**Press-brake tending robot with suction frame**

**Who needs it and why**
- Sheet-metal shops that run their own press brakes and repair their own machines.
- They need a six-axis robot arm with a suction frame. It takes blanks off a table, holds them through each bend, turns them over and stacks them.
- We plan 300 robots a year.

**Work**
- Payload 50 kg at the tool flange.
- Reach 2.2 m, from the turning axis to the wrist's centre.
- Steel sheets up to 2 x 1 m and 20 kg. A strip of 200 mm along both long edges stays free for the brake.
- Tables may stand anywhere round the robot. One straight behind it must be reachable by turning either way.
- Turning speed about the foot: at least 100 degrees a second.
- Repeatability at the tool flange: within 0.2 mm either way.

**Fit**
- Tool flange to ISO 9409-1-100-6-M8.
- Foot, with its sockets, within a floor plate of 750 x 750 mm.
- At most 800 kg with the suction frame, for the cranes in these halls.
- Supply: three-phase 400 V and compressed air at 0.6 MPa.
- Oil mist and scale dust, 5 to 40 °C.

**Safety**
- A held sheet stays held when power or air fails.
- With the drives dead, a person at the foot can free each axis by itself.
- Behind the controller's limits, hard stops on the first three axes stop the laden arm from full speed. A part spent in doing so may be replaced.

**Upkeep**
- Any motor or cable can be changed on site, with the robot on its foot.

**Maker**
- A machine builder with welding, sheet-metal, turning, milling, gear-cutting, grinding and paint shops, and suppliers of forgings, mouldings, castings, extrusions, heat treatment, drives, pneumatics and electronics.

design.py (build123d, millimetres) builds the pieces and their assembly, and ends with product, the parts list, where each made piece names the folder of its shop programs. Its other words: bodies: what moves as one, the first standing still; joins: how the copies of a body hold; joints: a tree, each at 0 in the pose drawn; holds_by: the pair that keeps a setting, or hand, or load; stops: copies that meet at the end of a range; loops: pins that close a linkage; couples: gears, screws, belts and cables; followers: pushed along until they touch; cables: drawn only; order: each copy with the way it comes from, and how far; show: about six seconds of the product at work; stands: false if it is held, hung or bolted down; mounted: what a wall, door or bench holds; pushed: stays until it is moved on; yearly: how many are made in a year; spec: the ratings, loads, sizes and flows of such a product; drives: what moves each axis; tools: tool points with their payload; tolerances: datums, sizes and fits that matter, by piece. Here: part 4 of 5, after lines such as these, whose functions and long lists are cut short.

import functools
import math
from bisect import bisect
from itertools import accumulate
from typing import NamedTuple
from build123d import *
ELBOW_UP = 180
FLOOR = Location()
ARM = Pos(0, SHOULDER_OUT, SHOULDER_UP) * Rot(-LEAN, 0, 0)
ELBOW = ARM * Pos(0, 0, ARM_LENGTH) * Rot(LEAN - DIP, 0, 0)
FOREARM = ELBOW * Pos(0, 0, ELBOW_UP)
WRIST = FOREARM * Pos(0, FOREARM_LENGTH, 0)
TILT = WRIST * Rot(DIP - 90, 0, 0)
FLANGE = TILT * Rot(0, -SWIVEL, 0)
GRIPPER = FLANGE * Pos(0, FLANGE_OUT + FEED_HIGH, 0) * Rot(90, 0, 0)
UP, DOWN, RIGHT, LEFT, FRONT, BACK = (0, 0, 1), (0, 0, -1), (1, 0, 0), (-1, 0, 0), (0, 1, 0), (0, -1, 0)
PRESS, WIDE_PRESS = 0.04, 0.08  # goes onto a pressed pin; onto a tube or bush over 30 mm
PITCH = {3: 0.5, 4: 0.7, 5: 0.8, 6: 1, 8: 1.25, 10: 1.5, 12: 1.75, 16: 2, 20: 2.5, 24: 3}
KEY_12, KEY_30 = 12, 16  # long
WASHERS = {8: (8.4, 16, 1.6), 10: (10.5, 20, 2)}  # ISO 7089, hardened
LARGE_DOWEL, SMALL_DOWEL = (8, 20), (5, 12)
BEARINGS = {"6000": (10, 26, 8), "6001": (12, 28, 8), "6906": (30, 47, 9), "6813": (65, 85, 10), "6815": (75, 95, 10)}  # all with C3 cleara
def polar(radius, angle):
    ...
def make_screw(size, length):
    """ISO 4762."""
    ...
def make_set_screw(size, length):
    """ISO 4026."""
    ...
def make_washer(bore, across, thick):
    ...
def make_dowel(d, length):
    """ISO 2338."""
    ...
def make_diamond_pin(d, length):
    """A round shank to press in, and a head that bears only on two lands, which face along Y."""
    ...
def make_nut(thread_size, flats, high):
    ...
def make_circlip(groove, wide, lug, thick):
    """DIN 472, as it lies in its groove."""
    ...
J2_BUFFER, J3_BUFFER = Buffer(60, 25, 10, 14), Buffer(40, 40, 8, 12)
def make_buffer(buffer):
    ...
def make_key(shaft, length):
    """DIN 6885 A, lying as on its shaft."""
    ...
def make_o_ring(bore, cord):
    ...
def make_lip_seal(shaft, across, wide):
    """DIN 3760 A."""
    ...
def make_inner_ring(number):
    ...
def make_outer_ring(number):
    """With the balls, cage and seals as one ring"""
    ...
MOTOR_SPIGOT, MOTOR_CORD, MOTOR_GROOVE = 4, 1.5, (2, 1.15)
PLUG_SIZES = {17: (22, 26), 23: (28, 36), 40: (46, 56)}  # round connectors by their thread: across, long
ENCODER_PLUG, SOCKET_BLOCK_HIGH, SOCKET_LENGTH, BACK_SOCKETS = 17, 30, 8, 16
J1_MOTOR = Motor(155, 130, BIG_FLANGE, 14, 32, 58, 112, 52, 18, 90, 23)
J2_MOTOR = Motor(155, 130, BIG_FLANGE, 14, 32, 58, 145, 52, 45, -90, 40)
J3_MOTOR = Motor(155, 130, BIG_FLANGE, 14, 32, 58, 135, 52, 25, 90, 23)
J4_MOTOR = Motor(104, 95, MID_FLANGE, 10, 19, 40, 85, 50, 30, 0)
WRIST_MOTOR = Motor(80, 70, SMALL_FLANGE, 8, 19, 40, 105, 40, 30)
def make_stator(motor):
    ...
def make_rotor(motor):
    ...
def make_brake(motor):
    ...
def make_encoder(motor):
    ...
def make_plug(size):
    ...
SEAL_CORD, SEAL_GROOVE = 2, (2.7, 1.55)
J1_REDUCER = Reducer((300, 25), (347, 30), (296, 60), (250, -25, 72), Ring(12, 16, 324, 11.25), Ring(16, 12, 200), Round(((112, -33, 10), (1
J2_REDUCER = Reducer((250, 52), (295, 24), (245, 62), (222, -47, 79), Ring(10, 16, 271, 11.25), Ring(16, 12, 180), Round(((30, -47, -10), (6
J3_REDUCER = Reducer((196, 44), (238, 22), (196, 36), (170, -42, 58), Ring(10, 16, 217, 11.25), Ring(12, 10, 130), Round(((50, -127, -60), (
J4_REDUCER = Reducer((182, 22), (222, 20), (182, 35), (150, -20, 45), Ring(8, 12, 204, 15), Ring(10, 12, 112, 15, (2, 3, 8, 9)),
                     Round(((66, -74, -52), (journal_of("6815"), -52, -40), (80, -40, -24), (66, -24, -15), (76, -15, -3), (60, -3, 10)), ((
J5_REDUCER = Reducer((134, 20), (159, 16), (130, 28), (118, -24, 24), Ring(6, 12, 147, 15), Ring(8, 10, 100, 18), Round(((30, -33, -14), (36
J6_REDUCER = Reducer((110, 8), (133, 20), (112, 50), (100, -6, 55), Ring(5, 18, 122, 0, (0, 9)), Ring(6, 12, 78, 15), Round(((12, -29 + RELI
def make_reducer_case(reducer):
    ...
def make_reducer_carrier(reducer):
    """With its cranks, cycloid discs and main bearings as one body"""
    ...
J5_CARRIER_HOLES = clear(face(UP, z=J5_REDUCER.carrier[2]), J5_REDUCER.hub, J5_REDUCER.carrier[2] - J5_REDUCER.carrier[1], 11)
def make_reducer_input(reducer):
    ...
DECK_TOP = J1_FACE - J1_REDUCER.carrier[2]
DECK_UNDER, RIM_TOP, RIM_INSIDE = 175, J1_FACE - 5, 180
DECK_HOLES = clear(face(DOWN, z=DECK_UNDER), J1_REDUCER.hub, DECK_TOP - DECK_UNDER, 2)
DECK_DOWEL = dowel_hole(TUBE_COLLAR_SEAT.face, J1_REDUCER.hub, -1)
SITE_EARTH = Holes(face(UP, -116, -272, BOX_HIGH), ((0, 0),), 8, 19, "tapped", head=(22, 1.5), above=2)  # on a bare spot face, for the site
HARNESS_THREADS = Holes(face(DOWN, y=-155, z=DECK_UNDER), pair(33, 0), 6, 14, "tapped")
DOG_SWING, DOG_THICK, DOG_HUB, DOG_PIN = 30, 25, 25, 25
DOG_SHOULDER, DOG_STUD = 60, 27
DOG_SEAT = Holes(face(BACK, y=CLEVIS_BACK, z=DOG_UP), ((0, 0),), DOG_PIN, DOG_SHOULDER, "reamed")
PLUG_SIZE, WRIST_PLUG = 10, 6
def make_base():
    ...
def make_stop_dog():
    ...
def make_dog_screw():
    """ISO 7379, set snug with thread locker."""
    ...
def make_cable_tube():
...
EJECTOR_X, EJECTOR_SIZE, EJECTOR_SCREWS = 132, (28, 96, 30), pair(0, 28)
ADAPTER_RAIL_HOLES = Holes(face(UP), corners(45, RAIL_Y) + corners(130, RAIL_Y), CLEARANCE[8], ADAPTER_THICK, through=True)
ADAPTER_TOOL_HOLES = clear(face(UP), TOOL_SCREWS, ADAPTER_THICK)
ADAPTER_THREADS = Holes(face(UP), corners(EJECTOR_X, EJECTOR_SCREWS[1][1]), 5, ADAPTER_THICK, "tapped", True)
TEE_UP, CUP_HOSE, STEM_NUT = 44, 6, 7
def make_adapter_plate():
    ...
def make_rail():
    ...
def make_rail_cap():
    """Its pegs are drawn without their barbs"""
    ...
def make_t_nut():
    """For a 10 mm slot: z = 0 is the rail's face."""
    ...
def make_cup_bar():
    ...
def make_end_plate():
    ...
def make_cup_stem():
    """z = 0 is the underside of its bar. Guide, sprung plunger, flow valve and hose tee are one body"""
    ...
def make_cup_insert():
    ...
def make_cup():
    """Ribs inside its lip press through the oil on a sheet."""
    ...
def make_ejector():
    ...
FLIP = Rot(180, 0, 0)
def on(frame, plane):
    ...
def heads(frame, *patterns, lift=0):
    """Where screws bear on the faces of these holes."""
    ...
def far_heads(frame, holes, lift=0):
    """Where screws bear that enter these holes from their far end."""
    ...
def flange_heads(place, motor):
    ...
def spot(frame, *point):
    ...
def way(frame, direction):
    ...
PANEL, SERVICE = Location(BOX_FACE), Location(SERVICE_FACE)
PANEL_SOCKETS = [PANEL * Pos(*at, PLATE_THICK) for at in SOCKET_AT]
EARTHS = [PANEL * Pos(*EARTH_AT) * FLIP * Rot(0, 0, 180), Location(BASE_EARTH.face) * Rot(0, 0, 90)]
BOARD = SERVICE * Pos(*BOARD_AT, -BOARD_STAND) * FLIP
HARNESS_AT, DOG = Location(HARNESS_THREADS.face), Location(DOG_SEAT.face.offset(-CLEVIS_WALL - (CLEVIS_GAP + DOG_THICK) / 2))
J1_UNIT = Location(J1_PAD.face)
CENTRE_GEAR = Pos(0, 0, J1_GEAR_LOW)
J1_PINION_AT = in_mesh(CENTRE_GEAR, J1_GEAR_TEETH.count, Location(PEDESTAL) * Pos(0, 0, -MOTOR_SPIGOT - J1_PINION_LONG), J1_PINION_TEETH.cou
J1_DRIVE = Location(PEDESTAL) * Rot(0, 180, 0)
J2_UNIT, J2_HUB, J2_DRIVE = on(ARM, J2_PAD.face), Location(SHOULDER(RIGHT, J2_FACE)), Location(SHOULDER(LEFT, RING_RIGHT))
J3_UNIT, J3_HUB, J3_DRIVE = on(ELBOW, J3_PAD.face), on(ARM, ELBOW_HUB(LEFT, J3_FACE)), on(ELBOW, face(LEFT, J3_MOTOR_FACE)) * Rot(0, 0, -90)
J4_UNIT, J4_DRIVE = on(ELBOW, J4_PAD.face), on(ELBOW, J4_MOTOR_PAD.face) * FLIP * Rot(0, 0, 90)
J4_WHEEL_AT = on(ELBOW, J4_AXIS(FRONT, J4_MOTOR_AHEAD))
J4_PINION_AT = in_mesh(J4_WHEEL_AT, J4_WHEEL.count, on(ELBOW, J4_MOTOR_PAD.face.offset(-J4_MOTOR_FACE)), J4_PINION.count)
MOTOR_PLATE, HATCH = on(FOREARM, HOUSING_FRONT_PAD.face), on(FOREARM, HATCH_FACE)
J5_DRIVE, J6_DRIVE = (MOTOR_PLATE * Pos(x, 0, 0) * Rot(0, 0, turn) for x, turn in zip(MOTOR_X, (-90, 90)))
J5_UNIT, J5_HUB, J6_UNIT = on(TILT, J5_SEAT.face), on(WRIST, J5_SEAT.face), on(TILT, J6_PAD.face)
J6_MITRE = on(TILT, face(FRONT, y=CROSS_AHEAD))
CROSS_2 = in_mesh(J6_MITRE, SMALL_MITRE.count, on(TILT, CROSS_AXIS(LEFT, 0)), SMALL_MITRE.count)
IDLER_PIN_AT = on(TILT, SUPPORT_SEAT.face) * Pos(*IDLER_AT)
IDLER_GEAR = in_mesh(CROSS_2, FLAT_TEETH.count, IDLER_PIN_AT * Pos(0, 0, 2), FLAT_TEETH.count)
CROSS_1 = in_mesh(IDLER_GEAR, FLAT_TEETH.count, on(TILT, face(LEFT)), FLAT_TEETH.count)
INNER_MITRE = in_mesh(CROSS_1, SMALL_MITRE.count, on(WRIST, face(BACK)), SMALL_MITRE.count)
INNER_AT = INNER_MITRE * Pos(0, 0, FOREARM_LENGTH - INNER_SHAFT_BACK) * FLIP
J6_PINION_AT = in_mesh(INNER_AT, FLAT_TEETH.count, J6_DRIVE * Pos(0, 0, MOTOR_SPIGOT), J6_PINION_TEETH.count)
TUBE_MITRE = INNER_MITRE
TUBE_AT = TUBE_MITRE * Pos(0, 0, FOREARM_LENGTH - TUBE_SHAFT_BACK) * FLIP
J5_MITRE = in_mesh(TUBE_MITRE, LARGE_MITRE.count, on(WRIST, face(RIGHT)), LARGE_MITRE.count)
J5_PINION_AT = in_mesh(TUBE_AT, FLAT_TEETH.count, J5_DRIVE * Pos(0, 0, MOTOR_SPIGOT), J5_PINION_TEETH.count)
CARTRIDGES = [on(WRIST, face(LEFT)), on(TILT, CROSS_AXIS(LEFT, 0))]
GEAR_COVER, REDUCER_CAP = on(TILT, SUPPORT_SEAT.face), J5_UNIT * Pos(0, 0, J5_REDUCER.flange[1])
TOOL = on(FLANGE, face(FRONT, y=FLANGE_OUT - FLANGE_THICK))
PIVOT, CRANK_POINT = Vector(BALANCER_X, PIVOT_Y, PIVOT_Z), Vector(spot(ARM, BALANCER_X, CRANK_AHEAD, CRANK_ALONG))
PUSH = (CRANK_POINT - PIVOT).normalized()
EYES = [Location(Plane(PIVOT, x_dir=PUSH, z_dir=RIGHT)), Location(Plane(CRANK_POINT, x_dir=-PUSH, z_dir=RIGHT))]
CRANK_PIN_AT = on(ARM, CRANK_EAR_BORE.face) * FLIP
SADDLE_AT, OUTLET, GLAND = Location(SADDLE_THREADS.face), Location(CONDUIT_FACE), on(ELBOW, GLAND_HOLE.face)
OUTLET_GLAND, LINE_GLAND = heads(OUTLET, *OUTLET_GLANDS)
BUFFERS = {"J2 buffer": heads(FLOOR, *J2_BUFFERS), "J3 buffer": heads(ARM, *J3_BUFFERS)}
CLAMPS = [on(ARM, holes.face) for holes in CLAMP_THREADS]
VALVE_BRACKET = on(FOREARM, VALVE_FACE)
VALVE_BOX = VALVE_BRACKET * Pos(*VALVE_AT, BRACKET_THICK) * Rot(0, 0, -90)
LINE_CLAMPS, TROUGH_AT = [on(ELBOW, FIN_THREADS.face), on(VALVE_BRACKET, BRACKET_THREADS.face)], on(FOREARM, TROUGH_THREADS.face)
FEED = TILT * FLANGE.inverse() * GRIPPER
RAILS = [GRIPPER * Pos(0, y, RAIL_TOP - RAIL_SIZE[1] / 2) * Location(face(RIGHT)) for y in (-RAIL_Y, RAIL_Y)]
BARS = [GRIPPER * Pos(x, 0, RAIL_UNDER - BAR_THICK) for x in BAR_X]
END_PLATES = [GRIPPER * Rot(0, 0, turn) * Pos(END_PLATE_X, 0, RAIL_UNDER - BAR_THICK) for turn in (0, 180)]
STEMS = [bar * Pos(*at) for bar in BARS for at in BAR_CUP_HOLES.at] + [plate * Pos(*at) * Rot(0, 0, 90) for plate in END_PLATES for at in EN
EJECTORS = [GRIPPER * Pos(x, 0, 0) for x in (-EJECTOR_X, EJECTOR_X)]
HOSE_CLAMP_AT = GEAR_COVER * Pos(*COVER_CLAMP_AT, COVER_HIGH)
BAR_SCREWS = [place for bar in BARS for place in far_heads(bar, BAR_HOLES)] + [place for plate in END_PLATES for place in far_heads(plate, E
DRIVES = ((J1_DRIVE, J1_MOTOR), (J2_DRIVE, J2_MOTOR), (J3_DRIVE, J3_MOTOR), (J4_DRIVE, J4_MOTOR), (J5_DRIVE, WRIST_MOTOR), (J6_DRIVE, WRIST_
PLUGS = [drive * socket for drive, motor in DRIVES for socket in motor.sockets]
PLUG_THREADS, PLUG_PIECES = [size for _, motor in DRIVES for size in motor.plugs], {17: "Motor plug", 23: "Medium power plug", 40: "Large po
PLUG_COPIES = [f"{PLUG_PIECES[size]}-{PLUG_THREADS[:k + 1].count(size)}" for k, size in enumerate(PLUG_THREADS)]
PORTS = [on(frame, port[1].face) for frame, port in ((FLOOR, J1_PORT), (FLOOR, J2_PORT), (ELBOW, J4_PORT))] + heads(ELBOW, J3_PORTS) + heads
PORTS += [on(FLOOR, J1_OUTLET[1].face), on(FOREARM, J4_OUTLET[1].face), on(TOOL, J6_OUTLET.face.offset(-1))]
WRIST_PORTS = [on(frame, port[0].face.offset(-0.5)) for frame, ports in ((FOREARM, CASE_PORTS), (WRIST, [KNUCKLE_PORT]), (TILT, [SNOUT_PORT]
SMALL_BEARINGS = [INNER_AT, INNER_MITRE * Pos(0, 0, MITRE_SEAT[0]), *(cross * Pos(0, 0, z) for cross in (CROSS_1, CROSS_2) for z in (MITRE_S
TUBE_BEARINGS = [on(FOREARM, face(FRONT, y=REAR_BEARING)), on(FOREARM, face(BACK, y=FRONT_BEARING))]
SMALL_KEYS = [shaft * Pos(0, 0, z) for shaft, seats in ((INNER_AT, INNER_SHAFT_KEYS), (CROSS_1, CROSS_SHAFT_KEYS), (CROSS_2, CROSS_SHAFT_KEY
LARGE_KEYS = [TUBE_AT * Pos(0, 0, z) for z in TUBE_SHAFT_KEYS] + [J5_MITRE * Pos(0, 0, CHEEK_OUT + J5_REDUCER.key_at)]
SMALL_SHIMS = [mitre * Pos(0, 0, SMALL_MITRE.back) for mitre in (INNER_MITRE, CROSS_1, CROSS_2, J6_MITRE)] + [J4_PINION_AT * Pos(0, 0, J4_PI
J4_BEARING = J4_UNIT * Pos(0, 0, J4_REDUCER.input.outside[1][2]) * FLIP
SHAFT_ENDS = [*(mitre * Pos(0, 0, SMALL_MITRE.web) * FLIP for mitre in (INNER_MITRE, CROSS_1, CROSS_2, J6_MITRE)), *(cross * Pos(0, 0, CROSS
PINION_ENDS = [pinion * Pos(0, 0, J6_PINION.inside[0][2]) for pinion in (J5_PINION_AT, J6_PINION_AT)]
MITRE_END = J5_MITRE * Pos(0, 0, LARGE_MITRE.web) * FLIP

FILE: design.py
DOWELS = heads(FOREARM, HOUSING_DOWELS, lift=-9)


def pinned(frame, hole):
    """Where a diamond pin stands in its hole, with its lands square to the line from the pilot."""
    (x, y), = hole.at
    return heads(frame, hole, lift=-hole.depth)[0] * Rot(0, 0, math.degrees(math.atan2(y, x)))


# Each ring of screws is centred by its pilot and clocked by one diamond pin, which is pressed into this piece and slides into its mate.
# The mate's hole may lie 0.18 nearer to the pilot or farther from it
CLOCKING = {
    "Large dowel": [("Turret-1", FLOOR, J1_DOWEL), ("Base-1", FLOOR, DECK_DOWEL), ("Lower arm-1", ARM, ARM_DOWELS[0]), ("Turret-1", FLOOR, J2_CARRIER_DOWEL), ("Elbow housing-1", ELBOW, ELBOW_DOWELS[0]),
                    ("Lower arm-1", ARM, ARM_DOWELS[1]), ("Motor housing-1", FOREARM, HOUSING_DOWEL), ("Forearm tube-1", FOREARM, NOSE_DOWEL)],
    "Small dowel": [("Elbow housing-1", ELBOW, ELBOW_DOWELS[1]), ("Tilting housing-1", TILT, TILT_DOWELS[0]), ("Wrist body-1", WRIST, KNUCKLE_DOWEL), ("Tilting housing-1", TILT, TILT_DOWELS[1]), ("Tool flange-1", TOOL, FLANGE_DOWEL)],
}
CLOCKING_AT = {name: [pinned(frame, hole) for _, frame, hole in seats] for name, seats in CLOCKING.items()}

# Socket screws ISO 4762, class 12.9, set with medium thread locker, as are the set screws and the gas spring's studs: size, length, places
# In the aluminium castings, which are sent out to be heat treated to T6, M5 is drawn to 5, M6 to 8, M8 to 20 and M10 to 42 N m, and no further.
# Only the sixteen J6 case screws, which have 2 d of thread, take 7 N m: at a friction of 0.15 they hold 1000 N m, against the drive's peak of 610.
SCREWS = {
    "Plate screw": (6, 14, heads(PANEL, PLATE_HOLES) + heads(SERVICE, PLATE_HOLES)),
    "Harness screw": (6, 100, heads(FLOOR, HARNESS_THREADS, lift=HARNESS_CLAMP[2])),
    "Socket screw": (4, 8, [socket * Pos(*at, 4) for socket in PANEL_SOCKETS for at in SOCKET_SCREWS]),
    "Earth screw": (4, 6, [earth * Pos(0, 0, TERMINAL_THICK) for earth in EARTHS]),
    "Site earth screw": (8, 16, heads(FLOOR, SITE_EARTH, lift=WASHERS[8][2])),
    "Board screw": (3, 6, [BOARD * Pos(*at, BOARD_THICK) for at in BOARD_SCREWS]),
    "J1 carrier screw": (16, 50, heads(FLOOR, DECK_HOLES)),
    "J1 case screw": (12, 50, heads(J1_UNIT, J1_REDUCER.rim_holes)),
    "Centre gear screw": (6, 25, heads(CENTRE_GEAR, J1_GEAR_HOLES)),
    "J1 pinion screw": (10, 80, [J1_PINION_AT * Pos(0, 0, J1_PINION.inside[0][2]) * FLIP]),
    "Large motor screw": (10, 30, [place for drive, motor in DRIVES[:3] for place in flange_heads(drive, motor)]),
    "J2 carrier screw": (16, 55, heads(FLOOR, J2_CARRIER_HOLES)),
    "J2 case screw": (10, 30, heads(J2_UNIT, J2_REDUCER.rim_holes)),
    "Mouth clamp screw": (5, 16, heads(FLOOR, MOUTH_THREADS, lift=MOUTH_EARS[2])),
    "Saddle clamp screw": (6, 45, heads(SADDLE_AT, SADDLE_CLAMP.holes)),
    "Lock screw": (10, 50, heads(FLOOR, LOCK_HOLES)),
    "Crank pin screw": (5, 14, heads(CRANK_PIN_AT, CRANK_PIN_HOLES)),
    "Outlet screw": (6, 16, heads(OUTLET, OUTLET_HOLES)),
    "Clamp screw": (6, 55, heads(ARM, *CLAMP_THREADS, lift=CLAMP_HIGH)),
    "J3 carrier screw": (12, 40, heads(ARM, HEAD_HOLES)),
    "J3 case screw": (10, 40, heads(J3_UNIT, J3_REDUCER.rim_holes)),
    "J4 motor screw": (8, 25, flange_heads(J4_DRIVE, J4_MOTOR)),
    "J4 pinion screw": (6, 35, [J4_PINION_AT * Pos(0, 0, J4_PINION.web) * FLIP]),
    "J4 wheel screw": (4, 25, heads(J4_WHEEL_AT, J4_WHEEL_HOLES)),
    "J4 case screw": (8, 35, heads(J4_UNIT, J4_REDUCER.rim_holes)),
    "J4 carrier screw": (10, 40, heads(FOREARM, HOUSING_HOLES, lift=WASHERS[10][2])),
    "Hatch screw": (5, 12, heads(HATCH, HATCH_HOLES)),
    "Trough clamp screw": (5, 25, heads(TROUGH_AT, TROUGH_CLAMP.holes)),
    "Line clamp screw": (6, 25, [place for clamp in LINE_CLAMPS for place in heads(clamp, LINE_CLAMP.holes)]),
    "Wrist motor screw": (6, 20, [place for drive, motor in DRIVES[4:] for place in flange_heads(drive, motor)]),
    "Pinion screw": (6, 16, [end * Pos(0, 0, PINION_WASHER[2]) for end in PINION_ENDS]),
    "Forearm screw": (8, 45, far_heads(FOREARM, TUBE_FLANGE_HOLES, WASHERS[8][2])),
    "Bracket screw": (6, 14, heads(FOREARM, VALVE_THREADS, lift=BRACKET_THICK)),
    "Valve screw": (6, 12, heads(VALVE_BOX, VALVE_BOX_THREADS, lift=BRACKET_THICK)),
    "Neck screw": (8, 40, heads(WRIST, NECK_HOLES, lift=WASHERS[8][2])),
    "End screw": (5, 10, [end * Pos(0, 0, END_WASHER[2]) for end in SHAFT_ENDS]),
    "Mitre screw": (6, 30, [MITRE_END * Pos(0, 0, MITRE_WASHER[2])]),
    "Cartridge screw": (4, 25, [place for cartridge in CARTRIDGES for place in heads(cartridge, CARTRIDGE_HOLES)]),
    "J5 carrier screw": (8, 50, heads(J5_HUB, J5_CARRIER_HOLES)),
    "J5 case screw": (6, 40, heads(REDUCER_CAP, J5_CAP_HOLES)),
    "Cover screw": (5, 30, heads(GEAR_COVER, COVER_HOLES)),
    "J6 case screw": (5, 30, heads(J6_UNIT, J6_REDUCER.rim_holes)),
    "Flange screw": (6, 20, heads(TOOL, TOOL_FLANGE_HOLES)),
    "Stay screw": (6, 16, heads(J5_UNIT, STAY_HOLES)),
    "Adapter screw": (8, 75, far_heads(GRIPPER, ADAPTER_TOOL_HOLES)),
    "Rail screw": (8, 25, heads(GRIPPER, ADAPTER_RAIL_HOLES)),
    "Bar screw": (8, 20, BAR_SCREWS),
    "Ejector screw": (5, 40, heads(GRIPPER, ADAPTER_THREADS, lift=EJECTOR_SIZE[2])),
    "Hose clamp screw": (5, 35, heads(HOSE_CLAMP_AT, HOSE_CLAMP_HOLES)),
}


def screws(name):
    size, length, places = SCREWS[name]
    return [place * make_screw(size, length) for place in places]


def washers(name):
    """Those under the heads of these screws."""
    size, _, places = SCREWS[name]
    return [place * Pos(0, 0, -WASHERS[size][2]) * make_washer(*WASHERS[size]) for place in places]


def plugs(size):
    return [place * make_plug(size) for place, thread_size in zip(PLUGS, PLUG_THREADS) if thread_size == size]


def make_case_seal(reducer):
    return make_o_ring(reducer.pilot[0], SEAL_CORD)


def motor_seals(drives):
    return [drive * Pos(0, 0, MOTOR_GROOVE[1] / 2) * make_o_ring(motor.pilot, MOTOR_CORD) for drive, motor in drives]


SEAL_LIFT = Pos(0, 0, SEAL_GROOVE[1] / 2)
TURN_ROUND = Pos(0, 0, MOTOR_SPIGOT) * FLIP

if __name__ == "__main__":
    assembly = Compound(children=[
        FLOOR * make_base(),  # Base-1
        Pos(0, 0, CABLE_TUBE_FOOT) * make_cable_tube(),  # Cable tube-1
        HARNESS_AT * make_harness_clamp(),  # Harness clamp-1
        *screws("Harness screw"),  # Harness screw
        DOG * Rot(0, 0, DOG_SWING) * make_stop_dog(),  # Stop dog-1
        Location(DOG_SEAT.face.offset(-DOG_SHOULDER)) * make_dog_screw(),  # Dog screw-1
        PANEL * make_connector_plate(),  # Connector plate-1
        PANEL_SOCKETS[0] * make_socket(),  # Power socket-1
        PANEL_SOCKETS[1] * make_socket(),  # Wrist socket-1
        PANEL_SOCKETS[2] * make_socket(),  # Signal socket-1
        *[place * make_air_coupling() for place in heads(PANEL, AIR_HOLES)],  # Air coupling
        *[place * make_nut(*PANEL_NUT) for place in far_heads(PANEL, AIR_HOLES)],  # Coupling nut
        SERVICE * make_service_plate(),  # Service plate-1
        *[place * make_release_button() for place in heads(SERVICE, BUTTON_HOLES)],  # Release button
        *[place * make_nut(*PANEL_NUT) for place in far_heads(SERVICE, BUTTON_HOLES)],  # Button nut
        *[place * make_standoff() for place in far_heads(SERVICE, PLATE_M3)],  # Standoff
        BOARD * make_brake_board(),  # Brake board-1
        *screws("Plate screw"),  # Plate screw
        *screws("Socket screw"),  # Socket screw
        *[place * make_ring_terminal() for place in EARTHS],  # Earth terminal
        *screws("Earth screw"),  # Earth screw
        *screws("Site earth screw"),  # Site earth screw
        *washers("Site earth screw"),  # Site earth washer
        *screws("Board screw"),  # Board screw
        J1_UNIT * make_reducer_carrier(J1_REDUCER),  # J1 reducer carrier-1
        J1_UNIT * make_reducer_case(J1_REDUCER),  # J1 reducer case-1
        J1_UNIT * make_reducer_input(J1_REDUCER),  # J1 reducer input-1
        J1_UNIT * SEAL_LIFT * make_case_seal(J1_REDUCER),  # J1 O-ring-1
        *screws("J1 carrier screw"),  # J1 carrier screw
        *screws("J1 case screw"),  # J1 case screw
        FLOOR * make_turret(),  # Turret-1
        Pos(0, 0, BOSS_TOP) * make_mouth_clamp(),  # Mouth clamp-1
        *screws("Mouth clamp screw"),  # Mouth clamp screw
        *[place * make_diamond_pin(*LARGE_DOWEL) for place in CLOCKING_AT["Large dowel"]],  # Large dowel
        *[place * make_diamond_pin(*SMALL_DOWEL) for place in CLOCKING_AT["Small dowel"]],  # Small dowel
        *[place * make_buffer(J2_BUFFER) for place in BUFFERS["J2 buffer"]],  # J2 buffer
        *[place * make_buffer(J3_BUFFER) for place in BUFFERS["J3 buffer"]],  # J3 buffer
        CENTRE_GEAR * make_centre_gear(),  # Centre gear-1
        *screws("Centre gear screw"),  # Centre gear screw
        CENTRE_GEAR * Pos(0, 0, J1_GEAR.outside[2][1]) * make_inner_ring("6815"),  # Centre bearing inner ring-1
        CENTRE_GEAR * Pos(0, 0, J1_GEAR.outside[2][1]) * make_outer_ring("6815"),  # Centre bearing outer ring-1
        Location(J1_TUBE_BORE.face) * make_lip_seal(*J1_SEAL),  # J1 lip seal-1
        J1_PINION_AT * make_j1_pinion(),  # J1 pinion-1
        *screws("J1 pinion screw"),  # J1 pinion screw
        J1_DRIVE * make_stator(J1_MOTOR),  # J1 motor-1
        J1_PINION_AT * Pos(0, 0, J1_PINION_LONG) * TURN_ROUND * make_rotor(J1_MOTOR),  # J1 rotor-1
        J1_DRIVE * make_brake(J1_MOTOR),  # J1 brake-1
        J1_DRIVE * make_encoder(J1_MOTOR),  # J1 encoder-1
        *motor_seals(DRIVES[:3]),  # Large motor O-ring
        *screws("Large motor screw"),  # Large motor screw
        *plugs(17),  # Motor plug
        *plugs(23),  # Medium power plug
        *plugs(40),  # Large power plug
        *[place * make_set_screw(PLUG_SIZE, 10) for place in PORTS],  # Grease plug
        *[place * make_set_screw(WRIST_PLUG, 6) for place in WRIST_PORTS],  # Wrist plug
        SADDLE_AT * make_clamp(SADDLE_CLAMP),  # Saddle clamp-1
        *screws("Saddle clamp screw"),  # Saddle clamp screw
        OUTLET * make_conduit_outlet(),  # Conduit outlet-1
        *screws("Outlet screw"),  # Outlet screw
        LINE_GLAND * make_line_gland(),  # Line gland-1
        far_heads(OUTLET, OUTLET_GLANDS[1])[0] * make_nut(*LINE_NUT),  # Line gland nut-1
        J2_HUB * make_reducer_carrier(J2_REDUCER),  # J2 reducer carrier-1
        J2_UNIT * make_reducer_case(J2_REDUCER),  # J2 reducer case-1
        J2_HUB * make_reducer_input(J2_REDUCER),  # J2 reducer input-1
        J2_UNIT * SEAL_LIFT * make_case_seal(J2_REDUCER),  # J2 O-ring-1
        *screws("J2 carrier screw"),  # J2 carrier screw
        *screws("J2 case screw"),  # J2 case screw
        J2_DRIVE * make_stator(J2_MOTOR),  # J2 motor-1
        J2_DRIVE * make_rotor(J2_MOTOR),  # J2 rotor-1
        J2_DRIVE * make_brake(J2_MOTOR),  # J2 brake-1
        J2_DRIVE * make_encoder(J2_MOTOR),  # J2 encoder-1
        ARM * make_lower_arm(),  # Lower arm-1
        *[place * make_conduit_clamp() for place in CLAMPS],  # Conduit clamp
        *screws("Clamp screw"),  # Clamp screw
        Location(Plane(PIVOT + PUSH * EYE_SHANK, z_dir=PUSH)) * make_gas_spring(),  # Gas spring-1
        Location(Plane(CRANK_POINT - PUSH * EYE_SHANK, z_dir=PUSH)) * make_gas_spring_rod(),  # Gas spring rod-1
        EYES[0] * make_eye(),  # Rear eye-1
        EYES[1] * make_eye(),  # Rod eye-1
        *[eye * Pos(0, 0, -BUSH[2] / 2) * make_washer(BUSH[0], BUSH[1] + WIDE_PRESS, BUSH[2]) for eye in EYES],  # Eye bush
        *[Location(pad.face) * make_washer(*EYE_SPACER) for pad in PIVOT_PADS],  # Eye spacer
        Location(PIVOT_BORE.face) * FLIP * make_pivot_pin(),  # Pivot pin-1
        *screws("Lock screw"),  # Lock screw
        CRANK_PIN_AT * make_crank_pin(),  # Crank pin-1
        *screws("Crank pin screw"),  # Crank pin screw
        J3_HUB * make_reducer_carrier(J3_REDUCER),  # J3 reducer carrier-1
        J3_UNIT * make_reducer_case(J3_REDUCER),  # J3 reducer case-1
        J3_UNIT * make_reducer_input(J3_REDUCER),  # J3 reducer input-1
        J3_UNIT * SEAL_LIFT * make_case_seal(J3_REDUCER),  # J3 O-ring-1
        *screws("J3 carrier screw"),  # J3 carrier screw
        *screws("J3 case screw"),  # J3 case screw
        ELBOW * make_elbow_housing(),  # Elbow housing-1
        J3_DRIVE * make_stator(J3_MOTOR),  # J3 motor-1
        J3_DRIVE * Rot(0, 0, 90) * make_rotor(J3_MOTOR),  # J3 rotor-1
        J3_DRIVE * make_brake(J3_MOTOR),  # J3 brake-1
        J3_DRIVE * make_encoder(J3_MOTOR),  # J3 encoder-1
        *[place * make_conduit_gland() for place in (GLAND, OUTLET_GLAND)],  # Conduit gland
        *[place * Rot(0, 0, turn) * make_nut(*GLAND_NUT) for place, turn in zip(far_heads(ELBOW, GLAND_HOLE) + far_heads(OUTLET, OUTLET_GLANDS[0]), (30, 0))],  # Gland nut
        J4_DRIVE * make_stator(J4_MOTOR),  # J4 motor-1
        J4_PINION_AT * Pos(0, 0, J4_MOTOR_FACE) * FLIP * make_rotor(J4_MOTOR),  # J4 rotor-1
        J4_DRIVE * make_brake(J4_MOTOR),  # J4 brake-1
        J4_DRIVE * make_encoder(J4_MOTOR),  # J4 encoder-1
        *motor_seals(DRIVES[3:4]),  # J4 motor O-ring
        *screws("J4 motor screw"),  # J4 motor screw
        J4_PINION_AT * make_j4_pinion(),  # J4 bevel pinion-1
        *screws("J4 pinion screw"),  # J4 pinion screw
        J4_WHEEL_AT * make_j4_wheel(),  # J4 bevel wheel-1
        *screws("J4 wheel screw"),  # J4 wheel screw
        J4_BEARING * make_inner_ring("6815"),  # J4 bearing inner ring-1
        J4_BEARING * make_outer_ring("6815"),  # J4 bearing outer ring-1

        J4_UNIT * make_reducer_case(J4_REDUCER),  # J4 reducer case-1
        J4_UNIT * make_reducer_carrier(J4_REDUCER),  # J4 reducer carrier-1
        J4_UNIT * make_reducer_input(J4_REDUCER),  # J4 reducer input-1
        J4_UNIT * SEAL_LIFT * make_case_seal(J4_REDUCER),  # J4 O-ring-1
        *screws("J4 case screw"),  # J4 case screw
        *screws("J4 carrier screw"),  # J4 carrier screw
        *washers("J4 carrier screw"),  # Carrier washer
        on(ELBOW, GUARD_SEAT.face) * FLIP * make_guard_tube(),  # Guard tube-1
        FOREARM * make_motor_housing(),  # Motor housing-1
        on(FOREARM, J4_SEAL_SEAT.face.offset(-J4_SEAL_SEAT.depth)) * make_lip_seal(*J4_SEAL),  # J4 lip seal-1
        TROUGH_AT * make_clamp(TROUGH_CLAMP),  # Trough clamp-1
        *screws("Trough clamp screw"),  # Trough clamp screw
        HATCH * make_hatch_cover(),  # Hatch cover-1
        *screws("Hatch screw"),  # Hatch screw
        MOTOR_PLATE * make_motor_plate(),  # Motor plate-1
        *[place * make_dowel(8, 36) for place in DOWELS],  # Forearm dowel
        *[drive * make_stator(WRIST_MOTOR) for drive in (J5_DRIVE, J6_DRIVE)],  # Wrist motor
        *[pinion * Pos(0, 0, -MOTOR_SPIGOT) * make_rotor(WRIST_MOTOR) for pinion in (J5_PINION_AT, J6_PINION_AT)],  # Wrist rotor
        *[drive * make_brake(WRIST_MOTOR) for drive in (J5_DRIVE, J6_DRIVE)],  # Wrist brake
        *[drive * make_encoder(WRIST_MOTOR) for drive in (J5_DRIVE, J6_DRIVE)],  # Wrist encoder
        *motor_seals(DRIVES[4:]),  # Wrist motor O-ring
        *screws("Wrist motor screw"),  # Wrist motor screw
        J5_PINION_AT * make_j5_pinion(),  # J5 pinion-1
        J6_PINION_AT * make_j6_pinion(),  # J6 pinion-1
        *[place * make_washer(*PINION_WASHER) for place in PINION_ENDS],  # Pinion washer
        *screws("Pinion screw"),  # Pinion screw
        FOREARM * make_forearm_tube(),  # Forearm tube-1
        *screws("Forearm screw"),  # Forearm screw
        *washers("Forearm screw"),  # Forearm washer
        VALVE_BRACKET * make_valve_bracket(),  # Valve bracket-1
        VALVE_BOX * make_valve_box(),  # Valve box-1
        *screws("Bracket screw"),  # Bracket screw
        *screws("Valve screw"),  # Valve screw
        *[place * make_clamp(LINE_CLAMP) for place in LINE_CLAMPS],  # Line clamp
        *screws("Line clamp screw"),  # Line clamp screw
        on(FOREARM, REAR_BEARING_SEAT.face.offset(-REAR_BEARING_SEAT.depth)) * make_wave_washer(),  # Wave washer-1
        TUBE_AT * make_tube_shaft(),  # Tube shaft-1
        TUBE_AT * make_tube_gear(),  # Tube gear-1
        heads(TUBE_AT, TUBE_GEAR_SET_SCREW, lift=-1)[0] * make_set_screw(5, 6),  # Gear set screw-1
        *[place * make_key(30, KEY_30) for place in LARGE_KEYS],  # Large key
        *[place * make_inner_ring("6906") for place in TUBE_BEARINGS],  # Tube bearing inner ring
        *[place * make_outer_ring("6906") for place in TUBE_BEARINGS],  # Tube bearing outer ring
        *[place * make_large_mitre() for place in (TUBE_MITRE, J5_MITRE)],  # Large mitre gear
        *[place * Pos(0, 0, LARGE_MITRE.back) * make_washer(*LARGE_SHIM) for place in (TUBE_MITRE, J5_MITRE)],  # Large shim
        heads(TUBE_MITRE, MITRE_SET_SCREW)[0] * make_set_screw(6, 8),  # Mitre set screw-1
        MITRE_END * make_washer(*MITRE_WASHER),  # Mitre washer-1
        *screws("Mitre screw"),  # Mitre screw
        INNER_AT * make_inner_shaft(),  # Inner shaft-1
        *[place * make_cross_shaft() for place in (CROSS_1, CROSS_2)],  # Cross shaft
        *[place * make_wrist_gear() for place in (INNER_AT * Pos(0, 0, BEARINGS["6001"][2]), CROSS_1 * Pos(0, 0, CROSS_GEAR), CROSS_2 * Pos(0, 0, CROSS_GEAR))],  # Wrist gear
        *[place * make_small_mitre() for place in (INNER_MITRE, CROSS_1, CROSS_2, J6_MITRE)],  # Small mitre gear
        *[place * make_washer(*SMALL_SHIM) for place in SMALL_SHIMS],  # Small shim
        *[place * make_key(12, KEY_12) for place in SMALL_KEYS],  # Small key
        *[place * make_inner_ring("6001") for place in SMALL_BEARINGS],  # Shaft bearing inner ring
        *[place * make_outer_ring("6001") for place in SMALL_BEARINGS],  # Shaft bearing outer ring
        *[place * make_washer(*END_WASHER) for place in SHAFT_ENDS],  # End washer
        *screws("End screw"),  # End screw
        WRIST * make_wrist_body(),  # Wrist body-1
        *screws("Neck screw"),  # Neck screw
        *washers("Neck screw"),  # Neck washer
        *[place * make_cartridge() for place in CARTRIDGES],  # Cartridge
        *[place * Pos(0, 0, CIRCLIP_GROOVE[2] - CIRCLIP[3]) * make_circlip(*CIRCLIP) for place in CARTRIDGES],  # Circlip
        TUBE_MITRE * Pos(0, 0, MITRE_GROOVE[1]) * make_circlip(*CIRCLIP),  # Mitre circlip-1
        *screws("Cartridge screw"),  # Cartridge screw
        TILT * make_tilting_housing(),  # Tilting housing-1
        on(TILT, J5_SEAL_SEAT.face) * FLIP * make_lip_seal(*J5_SEAL),  # J5 lip seal-1
        GEAR_COVER * FLIP * make_inner_ring("6813"),  # Support bearing inner ring-1
        GEAR_COVER * FLIP * make_outer_ring("6813"),  # Support bearing outer ring-1
        IDLER_PIN_AT * make_idler_pin(),  # Idler pin-1
        IDLER_GEAR * make_idler(),  # Idler-1
        IDLER_GEAR * Pos(0, 0, IDLER_GROOVE[1]) * make_circlip(*IDLER_CIRCLIP),  # Idler circlip-1
        IDLER_GEAR * Pos(0, 0, IDLER.inside[1][1]) * make_inner_ring("6000"),  # Idler bearing inner ring-1
        IDLER_GEAR * Pos(0, 0, IDLER.inside[1][1]) * make_outer_ring("6000"),  # Idler bearing outer ring-1
        GEAR_COVER * make_gear_cover(),  # Gear cover-1
        *screws("Cover screw"),  # Cover screw
        J5_UNIT * make_reducer_case(J5_REDUCER),  # J5 reducer case-1
        J5_HUB * make_reducer_carrier(J5_REDUCER),  # J5 reducer carrier-1
        J5_MITRE * Pos(0, 0, CHEEK_OUT) * make_reducer_input(J5_REDUCER),  # J5 reducer input-1
        J5_UNIT * SEAL_LIFT * make_case_seal(J5_REDUCER),  # J5 O-ring-1
        REDUCER_CAP * make_reducer_cap(),  # Reducer cap-1
        *screws("J5 carrier screw"),  # J5 carrier screw
        *screws("J5 case screw"),  # J5 case screw
        J6_UNIT * make_reducer_case(J6_REDUCER),  # J6 reducer case-1
        on(FLANGE, J6_PAD.face) * make_reducer_carrier(J6_REDUCER),  # J6 reducer carrier-1
        J6_UNIT * make_reducer_input(J6_REDUCER),  # J6 reducer input-1
        J6_UNIT * SEAL_LIFT * make_case_seal(J6_REDUCER),  # J6 O-ring-1
        *screws("J6 case screw"),  # J6 case screw
        TOOL * make_tool_flange(),  # Tool flange-1
        *screws("Flange screw"),  # Flange screw
        *[pinned(frame, hole) * make_diamond_pin(8, 16) for frame, hole in ((TOOL, TOOL_DOWEL_HOLE), (GRIPPER, FEED_DOWELS[0]))],  # Tool dowel
        GRIPPER * make_feed_rotor(),  # Feed-through rotor-1
        FEED * make_feed_ring(),  # Feed-through ring-1
        J5_UNIT * make_torque_stay(),  # Torque stay-1
        *screws("Stay screw"),  # Stay screw
        GRIPPER * make_adapter_plate(),  # Adapter plate-1
        *screws("Adapter screw"),  # Adapter screw
        *[place * make_rail() for place in RAILS],  # Rail
        *[rail * end * Pos(0, 0, RAIL_LONG / 2) * make_rail_cap() for end in (FLOOR, FLIP) for rail in RAILS],  # Rail cap
        *[place * make_t_nut() for place in heads(GRIPPER, ADAPTER_RAIL_HOLES, lift=-ADAPTER_THICK) + [screw * Pos(0, 0, -BAR_THICK) for screw in BAR_SCREWS]],  # T-nut
        *screws("Rail screw"),  # Rail screw
        *[place * make_cup_bar() for place in BARS],  # Cup bar
        *[place * make_end_plate() for place in END_PLATES],  # End plate
        *screws("Bar screw"),  # Bar screw
        *[place * make_cup_stem() for place in STEMS],  # Cup stem
        *[place * Pos(0, 0, BAR_THICK) * make_nut(STEM, 21, STEM_NUT) for place in STEMS],  # Stem nut
        *[place * Pos(0, 0, -CUP_DROP) * make_cup() for place in STEMS],  # Suction cup
        *[place * Pos(0, 0, -CUP_DROP) * make_cup_insert() for place in STEMS],  # Cup insert
        *[place * make_ejector() for place in EJECTORS],  # Ejector
        *screws("Ejector screw"),  # Ejector screw
        HOSE_CLAMP_AT * make_hose_clamp(),  # Hose clamp-1
        *screws("Hose clamp screw"),  # Hose clamp screw
    ])


# ---------------------------------------------------------------- product
YELLOW, BLACK = "#f09a05 paint", "#17181c paint"
IRON, CAST_ALUMINIUM, ALUMINIUM, GEAR_STEEL, ALLOY = "ductile iron", "aluminium A356", "aluminium 6061-T6", "case-hardening steel 16MnCr5", "alloy steel 42CrMo4"


def made(folder, material, finish):
    return {"folder": folder, "material": material, "finish": finish}


def bought(name, material, finish, grams=None, threads=(), **more):
    return {"bought": name, "material": material, "finish": finish, **({"grams": grams} if grams else {}), **({"threads": list(threads)} if threads else {}), **more}


def thread(d, pitch, place, length, male):
    return {"male": male, "d": d, "pitch": pitch, "from": spot(place, 0, 0, 0), "to": spot(place, 0, 0, length)}


def threads_of(*patterns):
    return [thread(holes.d, PITCH[holes.d], place, -holes.depth, False) for holes in patterns for place in heads(FLOOR, holes)]


def motor_pieces(name, motor, rating, grams):
    unit = f"AC servo motor {motor.side} mm, 400 V {rating}, with shaft seal, winding thermistor, 24 V holding brake and 17-bit absolute encoder"
    sockets = [thread(size, 1, socket, SOCKET_LENGTH, True) for socket, size in zip(motor.sockets, motor.plugs)]
    return {f"{name} motor": bought(unit, "steel", BLACK, 0.56 * grams), f"{name} rotor": bought(unit, "steel", "steel", 0.22 * grams, threads_of(motor.end_thread)),
            f"{name} brake": bought(unit, "steel", BLACK, 0.19 * grams, sockets if motor.aim is not None else ()), f"{name} encoder": bought(unit, "aluminium", BLACK, 0.03 * grams, sockets if motor.aim is None else ())}


def reducer_pieces(axis, reducer, size, grams, finish, *input_holes):
    unit = f"cycloidal reducer size {size}, ratio {reducer.ratio}, with main bearings, input bearings and output seal"
    return {f"{axis} reducer case": bought(unit, "steel", finish, 0.27 * grams), f"{axis} reducer input": bought(unit, "steel", "steel", 0.04 * grams, threads_of(*input_holes)),
            f"{axis} reducer carrier": bought(unit, "steel", "steel", 0.69 * grams, threads_of(reducer.hub_holes) if reducer is not J5_REDUCER else ()),
            f"{axis} O-ring": {"bought": f"ORING {reducer.pilot[0]}x{SEAL_CORD}"}}


def bearing_pieces(name, number):
    return {f"{name} bearing {ring} ring": {"bought": f"BEARING {number}", "material": "steel", "finish": "steel"} for ring in ("inner", "outer")}


def some(name, *numbers):
    return [f"{name}-{number}" for number in numbers]


COUNTS = {**{name: len(places) for name, (_, _, places) in SCREWS.items()}, "Air coupling": 2, "Coupling nut": 2, "Standoff": 4, "Release button": 6, "Button nut": 6, "Conduit clamp": 2, "Forearm dowel": 2, "Rail": 2, "Rail cap": 4, "End plate": 2, "Ejector": 2,
          "J2 buffer": 2, "J3 buffer": 2, "Tool dowel": 2, "T-nut": len(ADAPTER_RAIL_HOLES.at) + len(BAR_SCREWS), "Cup bar": BAR_COUNT, "Cup stem": len(STEMS), "Stem nut": len(STEMS), "Suction cup": len(STEMS), "Cup insert": len(STEMS),
          "Carrier washer": len(HOUSING_HOLES.at), "Forearm washer": len(JOINT_SCREWS), "Neck washer": len(NECK_SCREWS)}


def every(*names):
    return [copy for name in names for copy in ([name] if name[-1].isdigit() and "-" in name or name[0] == "@" else some(name, *range(1, COUNTS.get(name, 1) + 1)))]


def motor_unit(name, number=1):
    return [f"{name} {part}-{number}" for part in ("motor", "brake", "encoder", "rotor")]


def reducer_unit(axis):
    return [f"{axis} reducer {part}-1" for part in ("case", "carrier", "input")]


def bearing(name, number=1):
    return [f"{name} bearing {ring} ring-{number}" for ring in ("inner", "outer")]


def hinge(name, parent, child, place, travel=None, pose=0):
    return {"name": name, "type": "hinge", "on": parent, "moves": child, "at": spot(place, 0, 0, 0), "axis": way(place, UP), **({"range": [end - pose for end in travel]} if travel else {})}


def couple(follows, drive, ratio, follower, driver, **more):
    return {"follows": follows, "drive": drive, "ratio": ratio, "between": [follower, driver], **more}


def put(names, frame=None, side=UP, travel=80, **more):
    return {"put": every(*([names] if isinstance(names, str) else names)), **({"from": way(frame, side), "travel": travel} if frame else {}), **more}


def group(name, *steps):
    return {"group": name, "steps": list(steps)}


def motor_fitting(number, drive, screws_of, side=DOWN, travel=120):
    """The screws and the two plugs of a motor."""
    return [put(screws_of, drive, side, 260), put(PLUG_COPIES[2 * number - 2:2 * number], PLUGS[2 * number - 1], UP, 12)]


def along_axis(name, places, *numbers, travel=40):
    """Copies that each go in along their own axis."""
    return [put(f"{name}-{number}", places[number - 1], UP, travel) for number in numbers]


def close_pair(holes):
    """The tolerances of two dowel holes; the datums are their face and the holes themselves."""
    axes = [spot(Location(holes.face), x, y, -holes.depth / 2) for x, y in holes.at]
    (x, y), _ = holes.at
    return {"general": "ISO 2768-mK", "datums": [spot(Location(holes.face), x + 1.5 * holes.d, y, 0), *axes], "features": [{"at": at, "size": "H7", "position": DOWEL_POSITION} for at in axes]}


def dowels(name, *numbers):
    return along_axis(name, CLOCKING_AT[name], *numbers, travel=20)


def cartridge_steps(number, cross):
    """A cross shaft with its bearings and mitre gear, in its cartridge."""
    return [group(f"cross shaft {number}", put(f"Cross shaft-{number}"), put(bearing("Shaft", 2 * number + 1), cross, DOWN, 40), put(bearing("Shaft", 2 * number + 2), cross, UP, 40)),
            group(f"cartridge {number}", put(f"Cartridge-{number}"), put(f"@cross shaft {number}", cross, DOWN, 90), put(f"Circlip-{number}", cross, DOWN, 30), put(f"Small shim-{number + 1}", cross, DOWN, 30),
                  put(some("Small key", 2 * number + 1), path=[way(cross, (3, 0, 0)), way(cross, (0, 0, -40))]), put(f"Small mitre gear-{number + 1}", cross, DOWN, 40),
                  put(f"End washer-{number + 1}", cross, DOWN, 20), put(f"End screw-{number + 1}", cross, DOWN, 20))]


def cross_gear_steps(number, cross):
    return [put(f"Small key-{2 * number + 2}", path=[way(cross, (3, 0, 0)), way(cross, (0, 0, 40))]), put(f"Wrist gear-{number + 1}", cross, UP, 40), put(f"End washer-{number + 4}", cross, UP, 20), put(f"End screw-{number + 4}", cross, UP, 20)]


def pinion_steps(number, name, drive):
    return group(f"{name} drive", put(motor_unit("Wrist", number)), put(f"Wrist motor O-ring-{number}", drive, UP, 50), put(f"{name} pinion", drive, UP, 60), put(f"Pinion washer-{number}", drive, UP, 30), put(f"Pinion screw-{number}", drive, UP, 40))


def cable(d, finish, *points):
    """Points are (body, frame, point) or (body, frame, point, direction); without one, the cable heads from the point before to the next."""
    spots = [Vector(spot(frame, *point)) for _, frame, point, *_ in points]
    heading = lambda k: ((spots[k] - spots[k - 1]).normalized() + (spots[k + 1] - spots[k]).normalized()).normalized()
    return {"d": d, "finish": finish, "through": [[p[0], list(spots[k]), way(p[1], Vector(p[3]).normalized()) if len(p) > 3 else list(heading(k))] for k, p in enumerate(points)]}


def lane(body_name, frame, point, heading, across, at):
    """The point of one line in a bundle, whose middle passes a point."""
    ahead = Vector(heading).normalized()
    plane = Plane(point, x_dir=Vector(across) - ahead * ahead.dot(Vector(across)), z_dir=ahead)
    return body_name, frame, tuple(plane.from_local_coords((*at, 0))), heading


def from_base(name, finish, start, *onward):
    """From the back of the connector plate through the clamp, round the loop in the base and up the tube of J1."""
    at, clamp = HARNESS_WAYS[name], HARNESS_THREADS.face.origin - Vector(0, 0, HARNESS_DROP)
    loop = [*((clamp + Vector(0, side * HARNESS_CLAMP[1] / 2), FRONT) for side in (-1, 1)), *HARNESS_LOOP]
    return cable(LEADS[name], finish, ("base", PANEL, (*start, SOCKET_BACK), DOWN), *(lane("base", FLOOR, point, heading, (heading[1], -heading[0], 0), at) for point, heading in loop),
                 *(("base", FLOOR, (*at, z), UP) for z in (DECK_UNDER - 15, DECK_TOP)), *(("turret", FLOOR, (*at, BOSS_TOP + z), UP) for z in (0, MOUTH_CLAMP[1])), *onward)


def into(body_name, plug):
    return body_name, PLUGS[plug], (0, 0, PLUG_SIZES[PLUG_THREADS[plug]][1]), DOWN


def turret(*points):
    return [("turret", FLOOR, *point) if isinstance(point[0], tuple) else ("turret", FLOOR, point) for point in points]


def elbow(*points):
    return [("elbow", ELBOW, *point) if isinstance(point[0], tuple) else ("elbow", ELBOW, point) for point in points]


def through_block(body_name, frame, clamp, k, heading):
    """Both ends of one way of a clamp."""
    x, z, _ = clamp.ways[k]
    return [(body_name, frame, (x, side * heading[1] * clamp.size[1] / 2, z), heading) for side in (-1, 1)]


def over_saddle(name):
    """From the mouth clamp in an arch to the saddle clamp."""
    (x, y), (ahead, up) = HARNESS_WAYS[name], SADDLE_WAYS[name]
    return [*turret(((x - 42, y - 4, BOSS_TOP + MOUTH_CLAMP[1] + 40 + 0.3 * max(x + 10, 0)), (-1, -0.15, 0))), *through_block("turret", SADDLE_AT, SADDLE_CLAMP, list(SADDLE_WAYS).index(name), FRONT)]


def through_clamp(number, x, z):
    return [("arm", CLAMPS[number], (x, side * CLAMP_WIDE / 2, z), BACK) for side in (1, -1)]


def in_gland(body_name, gland, name):
    ahead, up = GLAND_WAYS[name]
    return [(body_name, gland, (ahead, -up, z), UP if body_name == "turret" else DOWN) for z in (-GLAND_STUD, GLAND_FLOOR)]


def arm_lead(name, start, *onward):
    """A lead to J3 or beyond, before and after its run inside the conduit."""
    return [from_base(name, RUBBER, start, *over_saddle(name), *in_gland("turret", OUTLET_GLAND, name)), cable(LEADS[name], RUBBER, *in_gland("elbow", GLAND, name)[::-1], *onward)]


def half_turn(middle, start, ahead):
    """Points on the forearm round a half circle."""
    middle, arm, ahead = Vector(middle), Vector(start) - Vector(middle), Vector(ahead)
    turns = [polar(1, angle) for angle in range(0, 181, 45)]
    return [("forearm", FOREARM, tuple(middle + arm * c + ahead * (arm.length * s)), tuple(ahead * c - arm.normalized() * s)) for c, s in turns]


def wrist_lead(name, start, x, z, plug):
    """From the conduit's gland through the arch and the hollow of J4 to the trough's clamp, and from there back in a loop to its plug."""
    side, power = math.copysign(1, x), "power" in name
    (inner, level, _), (_, clamp, floor) = TROUGH_CLAMP.ways[list(TROUGH_WAYS).index(name)], TROUGH_THREADS.face.origin
    outer, front, low = side * (62 if power else 53.5), clamp + TROUGH_CLAMP.size[1] / 2, floor - level
    across, back, _ = (FOREARM.inverse() * PLUGS[plug] * Pos(0, 0, PLUG_SIZES[PLUG_THREADS[plug]][1])).position
    return arm_lead(name, start, *elbow(((x, 22, ELBOW_UP + z), FRONT)), ("forearm", FOREARM, (x, HOUSING_FLOOR - 6, z), FRONT), ("forearm", FOREARM, (inner, 356, low), FRONT),
                    *half_turn(((inner + outer) / 2, front, low), (inner, front, low), FRONT), ("forearm", FOREARM, (outer, 366, low), BACK), *half_turn((across, back, -29), (across, back, -58), BACK))


def through_arch(z):
    """The two leads of J4 cross the arch in a white sleeve."""
    return elbow(*(((x, -34, 194 + z), RIGHT) for x in (-14, 36)))


def elbow_loop(x, y):
    """The slack of the valve box's lines at J3, where they share a white sleeve."""
    return [("arm", FLOOR, (-300 + x, 716 + y, 1180), (-0.6, 0.4, 0.7)), ("arm", FLOOR, (-356 + x, 748 + y, 1266)), ("arm", FLOOR, (-372 + x, 756 + y, 1368)), ("elbow", FLOOR, (-300 + x, 786 + y, 1516), (0.55, 0.1, 0.8))]


def forearm_loop(at):
    """Their slack at J4, in a grey sleeve over the forearm's root."""
    return [lane(body_name, FOREARM, point, heading, UP, at) for body_name, point, heading in FOREARM_LOOP]


def valve_line(k, name, finish, start):
    """An air hose or the user cable, from the base along the conduit to the valve box."""
    (x, z), way_x = VALVE_PORTS[k], LINE_CLAMP.ways[k][0]
    return from_base(name, finish, start, *over_saddle(name), *(("turret", LINE_GLAND, (*GLAND_LINES[k], high), UP) for high in (-LINE_STUD, GLAND_LONG)), *turret((-432 + 10 * k, -22 + 4 * k, 426 - 4 * k)),
                     ("arm", FLOOR, (-446 + 10 * k, 150, 512)), ("arm", FLOOR, (-382 + 10 * k, 290, 605)), *through_clamp(0, *CLAMP_LINES[k]), ("arm", ARM, (-278 - 12 * (k % 2), -8 + 11 * (k // 2), 470), UP), *through_clamp(1, *CLAMP_LINES[k]),
                     *elbow_loop(*polar(7, 120 * k + 180)), ("elbow", LINE_CLAMPS[0], (way_x + 4, 52, 56), (0, -0.1, -1)), *through_block("elbow", LINE_CLAMPS[0], LINE_CLAMP, k, BACK),
                     *forearm_loop(polar(6.5, 120 * k)), *through_block("forearm", LINE_CLAMPS[1], LINE_CLAMP, k, BACK), ("forearm", VALVE_BOX, (x, -VALVE_SIZE[1] / 2 - 12, z), FRONT))


def ejector_line(d, finish, port, at, inlet):
    """From the valve box in a slack loop over J5 to the gear cover's clamp, and down the cover to the feed-through's ring."""
    loop = [lane(body_name, WRIST, point, heading, RIGHT, at) for body_name, point, heading in WRIST_LOOP]
    cover = [lane("tilt", HOSE_CLAMP_AT, (x, y, HOSE_CLAMP[2] / 2), RIGHT, DOWN, at) for x, y in ((-HOSE_CLAMP[0] / 2, 0), (HOSE_CLAMP[0] / 2, 0), (80, -COVER_CLAMP_AT[1]))]
    return cable(d, finish, ("forearm", VALVE_BOX, (port[0], VALVE_SIZE[1] / 2 + 12, port[1]), FRONT), *loop, *cover, ("tilt", FEED, (FEED_INLET_X, inlet[0], FEED_RING[2] + FEED_NIPPLE), DOWN))


def ejector_feed(d, finish, side, outlet):
    """From the feed-through's rotor straight to an ejector."""
    return cable(d, finish, *(("flange", GRIPPER, (side[0] * x, outlet[0], FEED_LEVEL), side) for x in (FEED_FOOT / 2 + FEED_NIPPLE, EJECTOR_X - EJECTOR_SIZE[0] / 2)))


def cup_line(*points):
    """A hose from an ejector through the tees of the cups, whose last one is plugged unless the hose returns as a ring; its lengths from tee to tee are drawn as one"""
    return cable(CUP_HOSE, PALE, *(("flange", GRIPPER, point, heading) for point, heading in points))


def inner_circuit():
    """A ring through the cups of the six middle bars."""
    side, last = EJECTOR_X + EJECTOR_SIZE[0] / 2, BAR_X[-3]
    half = [((-side, 12, 15), LEFT), ((-240, 62, 14), (-1, 0.6, -0.1)), ((-last - 62, 176, -22), (0, 0.8, -1)), ((-last - 16, CUP_Y, TEE_LEVEL), RIGHT), ((last + 16, CUP_Y, TEE_LEVEL), RIGHT), ((last + 66, 184, -40), (0, -0.8, 1)), ((last + 66, RAIL_Y, -7), BACK)]
    return cup_line(*half, *(((x, -y, z), (-u, v, -w)) for (x, y, z), (u, v, w) in half[::-1]))


def outer_circuit(sx, *feed):
    """Through the cups of the two outer bars and the end plate at one end."""
    first = BAR_X[-2]
    half = [((first - 16, CUP_Y, TEE_LEVEL), RIGHT), ((BAR_X[-1] + 40, CUP_Y, TEE_LEVEL), RIGHT), ((END_CUP[0], 110, TEE_LEVEL), BACK)]
    end = [((first - 120, 40, 6), (1, 0.5, 0)), ((first - 62, 176, -22), (0, 0.8, -1)), *half, *(((x, -y, z), (-u, v, -w)) for (x, y, z), (u, v, w) in half[::-1])]
    return cup_line(*feed, *(((sx * x, sx * y, z), (sx * u, sx * v, w)) for (x, y, z), (u, v, w) in end))


def on_board(x, y):
    return "base", BOARD, (x, y, BOARD_THICK), DOWN

def to_board(k, start, end):
    """A pair from the back of a socket to the board; those to the coils go on in the motors' power leads"""
    x, z = 4 * (k % 2), 112 + 4 * (k // 2)
    return cable(3, RUBBER, ("base", PANEL, (*start, SOCKET_BACK), DOWN), ("base", FLOOR, (x - 62, -190, z)), ("base", FLOOR, (x - 116, x - 116, z)), ("base", FLOOR, (-190, x - 62, z)), on_board(*end))


def button_lead(k):
    """Button, board channel and brake of one axis have the same number."""
    at, row = BUTTON_AT[k], BRAKE_ROWS[k]
    return cable(3, RUBBER, ("base", SERVICE, (*at, PLATE_THICK - BUTTON_DEEP), DOWN), ("base", SERVICE, ((at[0] + BOARD_AT[0] + BUTTON_X) / 2, (at[1] - row) / 2, 4 * k - 74)), on_board(BUTTON_X, row))


def earth_lead(k, y, *between):
    """From the earth pole of the power socket."""
    return cable(3.5, "#9ab81c plastic", ("base", PANEL, (POWER_X + 12, y, SOCKET_BACK), DOWN), *(("base", PANEL, point) for point in between), ("base", EARTHS[k], TERMINAL_MOUTH, (-1, 0, -0.2)))


RUBBER, PALE, WHITE = "black rubber", "#c9c6c0 plastic", "#e8e4dc plastic"
SLEEVE, FOREARM_SLEEVE, ARCH_SLEEVE = 36, 25, 18
(POWER_X, WRIST_X, SIGNAL_X), SOCKET_BACK = (x for x, _ in SOCKET_AT), PLATE_THICK - SOCKET_DEEP
TEE_LEVEL = RAIL_UNDER - BAR_THICK + TEE_UP
# Ways of the lines
HARNESS_LOOP = [((72, -62, 106), (0.8, 0.7, -0.2)), ((130, 44, 76), (0, 1, -0.25)), ((6, 146, 48), LEFT), ((-136, 6, 44), BACK), ((-76, -142, 44), RIGHT), ((0, -80, 58), (0, 1, 0.4))]
GLAND_WAYS = {"J3 power": polar(9, 240), "J3 encoder": polar(11.3, 183), "J4 power": polar(10, 136), "J4 encoder": (0, 0), "J5 power": polar(10, 79), "J5 encoder": polar(11.3, 32), "J6 power": polar(10, 345), "J6 encoder": polar(11.3, 298)}
FOREARM_LOOP = [("elbow", (-96, 92, 70), (0, 1, 0.4)), ("elbow", (-20, 204, 130), (1, 0.3, 0)), ("elbow", (185, 305, 50), (0, 1, -0.4)), ("forearm", (-66, 538, 103), (-0.5, 1, -0.5))]
WRIST_LOOP = [("forearm", (-112, -70, 112), (-0.4, 1, 0.5)), ("forearm", (-136, 36, 150), FRONT), ("tilt", (-138, 74, 104), (0, -0.3, -1)), ("tilt", (-130, 6, 30), (0.1, -0.6, -1))]
BALANCER_SPAN = (CRANK_POINT - PIVOT).length
SPRING_SHUT = 2 * EYE_SHANK + SPRING_ROOM[0] + PISTON[1] + ROD_LONG
SPRING_OPEN = 2 * EYE_SHANK + SPRING_ROOM[1] + ROD_LONG
SPUR = WRIST_GEAR_TEETH.count / WRIST_PINION_TEETH.count
FEED_UNIT = "rotary feed-through ISO 9409-1-100-6-M8, two air passages for 1 MPa and eight slip rings 24 V 2 A"
CUP_UNIT = "suction cup 60 mm for oily sheet metal, ribbed inside its lip, 40 N sideways on oiled steel at 0.06 MPa, vulcanised on an insert M10 x 1.25"

product = {
    "name": "Six-axis press-brake tending robot with suction frame",
    "yearly": 300,
    "pieces": {
        "Base": made("base", IRON, YELLOW),
        "Turret": made("turret", IRON, YELLOW),
        "Lower arm": made("lower_arm", IRON, YELLOW),
        "Elbow housing": made("elbow_housing", IRON, YELLOW),
        "Motor housing": made("motor_housing", CAST_ALUMINIUM, YELLOW),
        "Forearm tube": made("forearm_tube", CAST_ALUMINIUM, YELLOW),
        "Wrist body": made("wrist_body", CAST_ALUMINIUM, YELLOW),
        "Tilting housing": made("tilting_housing", CAST_ALUMINIUM, YELLOW),
        "Motor plate": made("motor_plate", ALUMINIUM, YELLOW),
        "Gear cover": made("gear_cover", ALUMINIUM, YELLOW),
        "Reducer cap": made("reducer_cap", ALUMINIUM, YELLOW),
        "Cable tube": made("cable_tube", "steel C45", "blackened steel"),
        "Guard tube": made("guard_tube", "steel C45", "blackened steel"),
        "Connector plate": made("connector_plate", "mild steel S235", "zinc steel"),
        "Brake board": made("brake_board", "FR4", "green plastic"),
        "Conduit outlet": made("conduit_outlet", ALUMINIUM, BLACK),
        "Centre gear": made("centre_gear", GEAR_STEEL, "steel"),
        "J1 pinion": made("j1_pinion", GEAR_STEEL, "steel"),
        "J5 pinion": made("j5_pinion", GEAR_STEEL, "steel"),
        "J6 pinion": made("j6_pinion", GEAR_STEEL, "steel"),
        "Tube gear": made("tube_gear", GEAR_STEEL, "steel"),
        "Wrist gear": made("wrist_gear", GEAR_STEEL, "steel"),
        "Idler": made("idler", GEAR_STEEL, "steel"),
        "Idler pin": made("idler_pin", ALLOY, "steel"),
        "Tube shaft": made("tube_shaft", ALLOY, "steel"),
        "Inner shaft": made("inner_shaft", ALLOY, "steel"),
        "Cross shaft": made("cross_shaft", ALLOY, "steel"),
        "Cartridge": made("cartridge", "steel C45", "blackened steel"),
        "Rear eye": made("eye", "steel C45", YELLOW),
        "Rod eye": made("eye", "steel C45", "#2c2c32 paint"),
        "Pivot pin": made("pivot_pin", ALLOY, YELLOW),
        "Crank pin": made("crank_pin", ALLOY, "blackened steel"),
        "Tool flange": made("tool_flange", ALLOY, "blackened steel"),
        "Valve bracket": made("valve_bracket", "mild steel S235", BLACK),
        "Adapter plate": made("adapter_plate", ALUMINIUM, "aluminium"),
        "Rail": made("rail", "aluminium 6063-T6", "aluminium"),
        "Cup bar": made("cup_bar", ALUMINIUM, "aluminium"),
        "End plate": made("end_plate", ALUMINIUM, "aluminium"),
        "Hatch cover": made("hatch_cover", ALUMINIUM, YELLOW),
        "Service plate": made("service_plate", "mild steel S235", "zinc steel"),
        "Stop dog": made("stop_dog", "structural steel S355", "zinc steel"),
        "Torque stay": made("torque_stay", "mild steel S235", BLACK),
        **motor_pieces("J1", J1_MOTOR, "3 kW 9.5 N m 3000 rpm", 15000),
        **motor_pieces("J2", J2_MOTOR, "4.5 kW 21.5 N m 2000 rpm, 3500 at most", 21000),
        **motor_pieces("J3", J3_MOTOR, "3 kW 14.3 N m 2000 rpm, 3500 at most", 19000),
        **motor_pieces("J4", J4_MOTOR, "1.2 kW 3.8 N m 3000 rpm, 4500 at most", 6000),
        **motor_pieces("Wrist", WRIST_MOTOR, "1 kW 3.2 N m 3000 rpm", 4000),
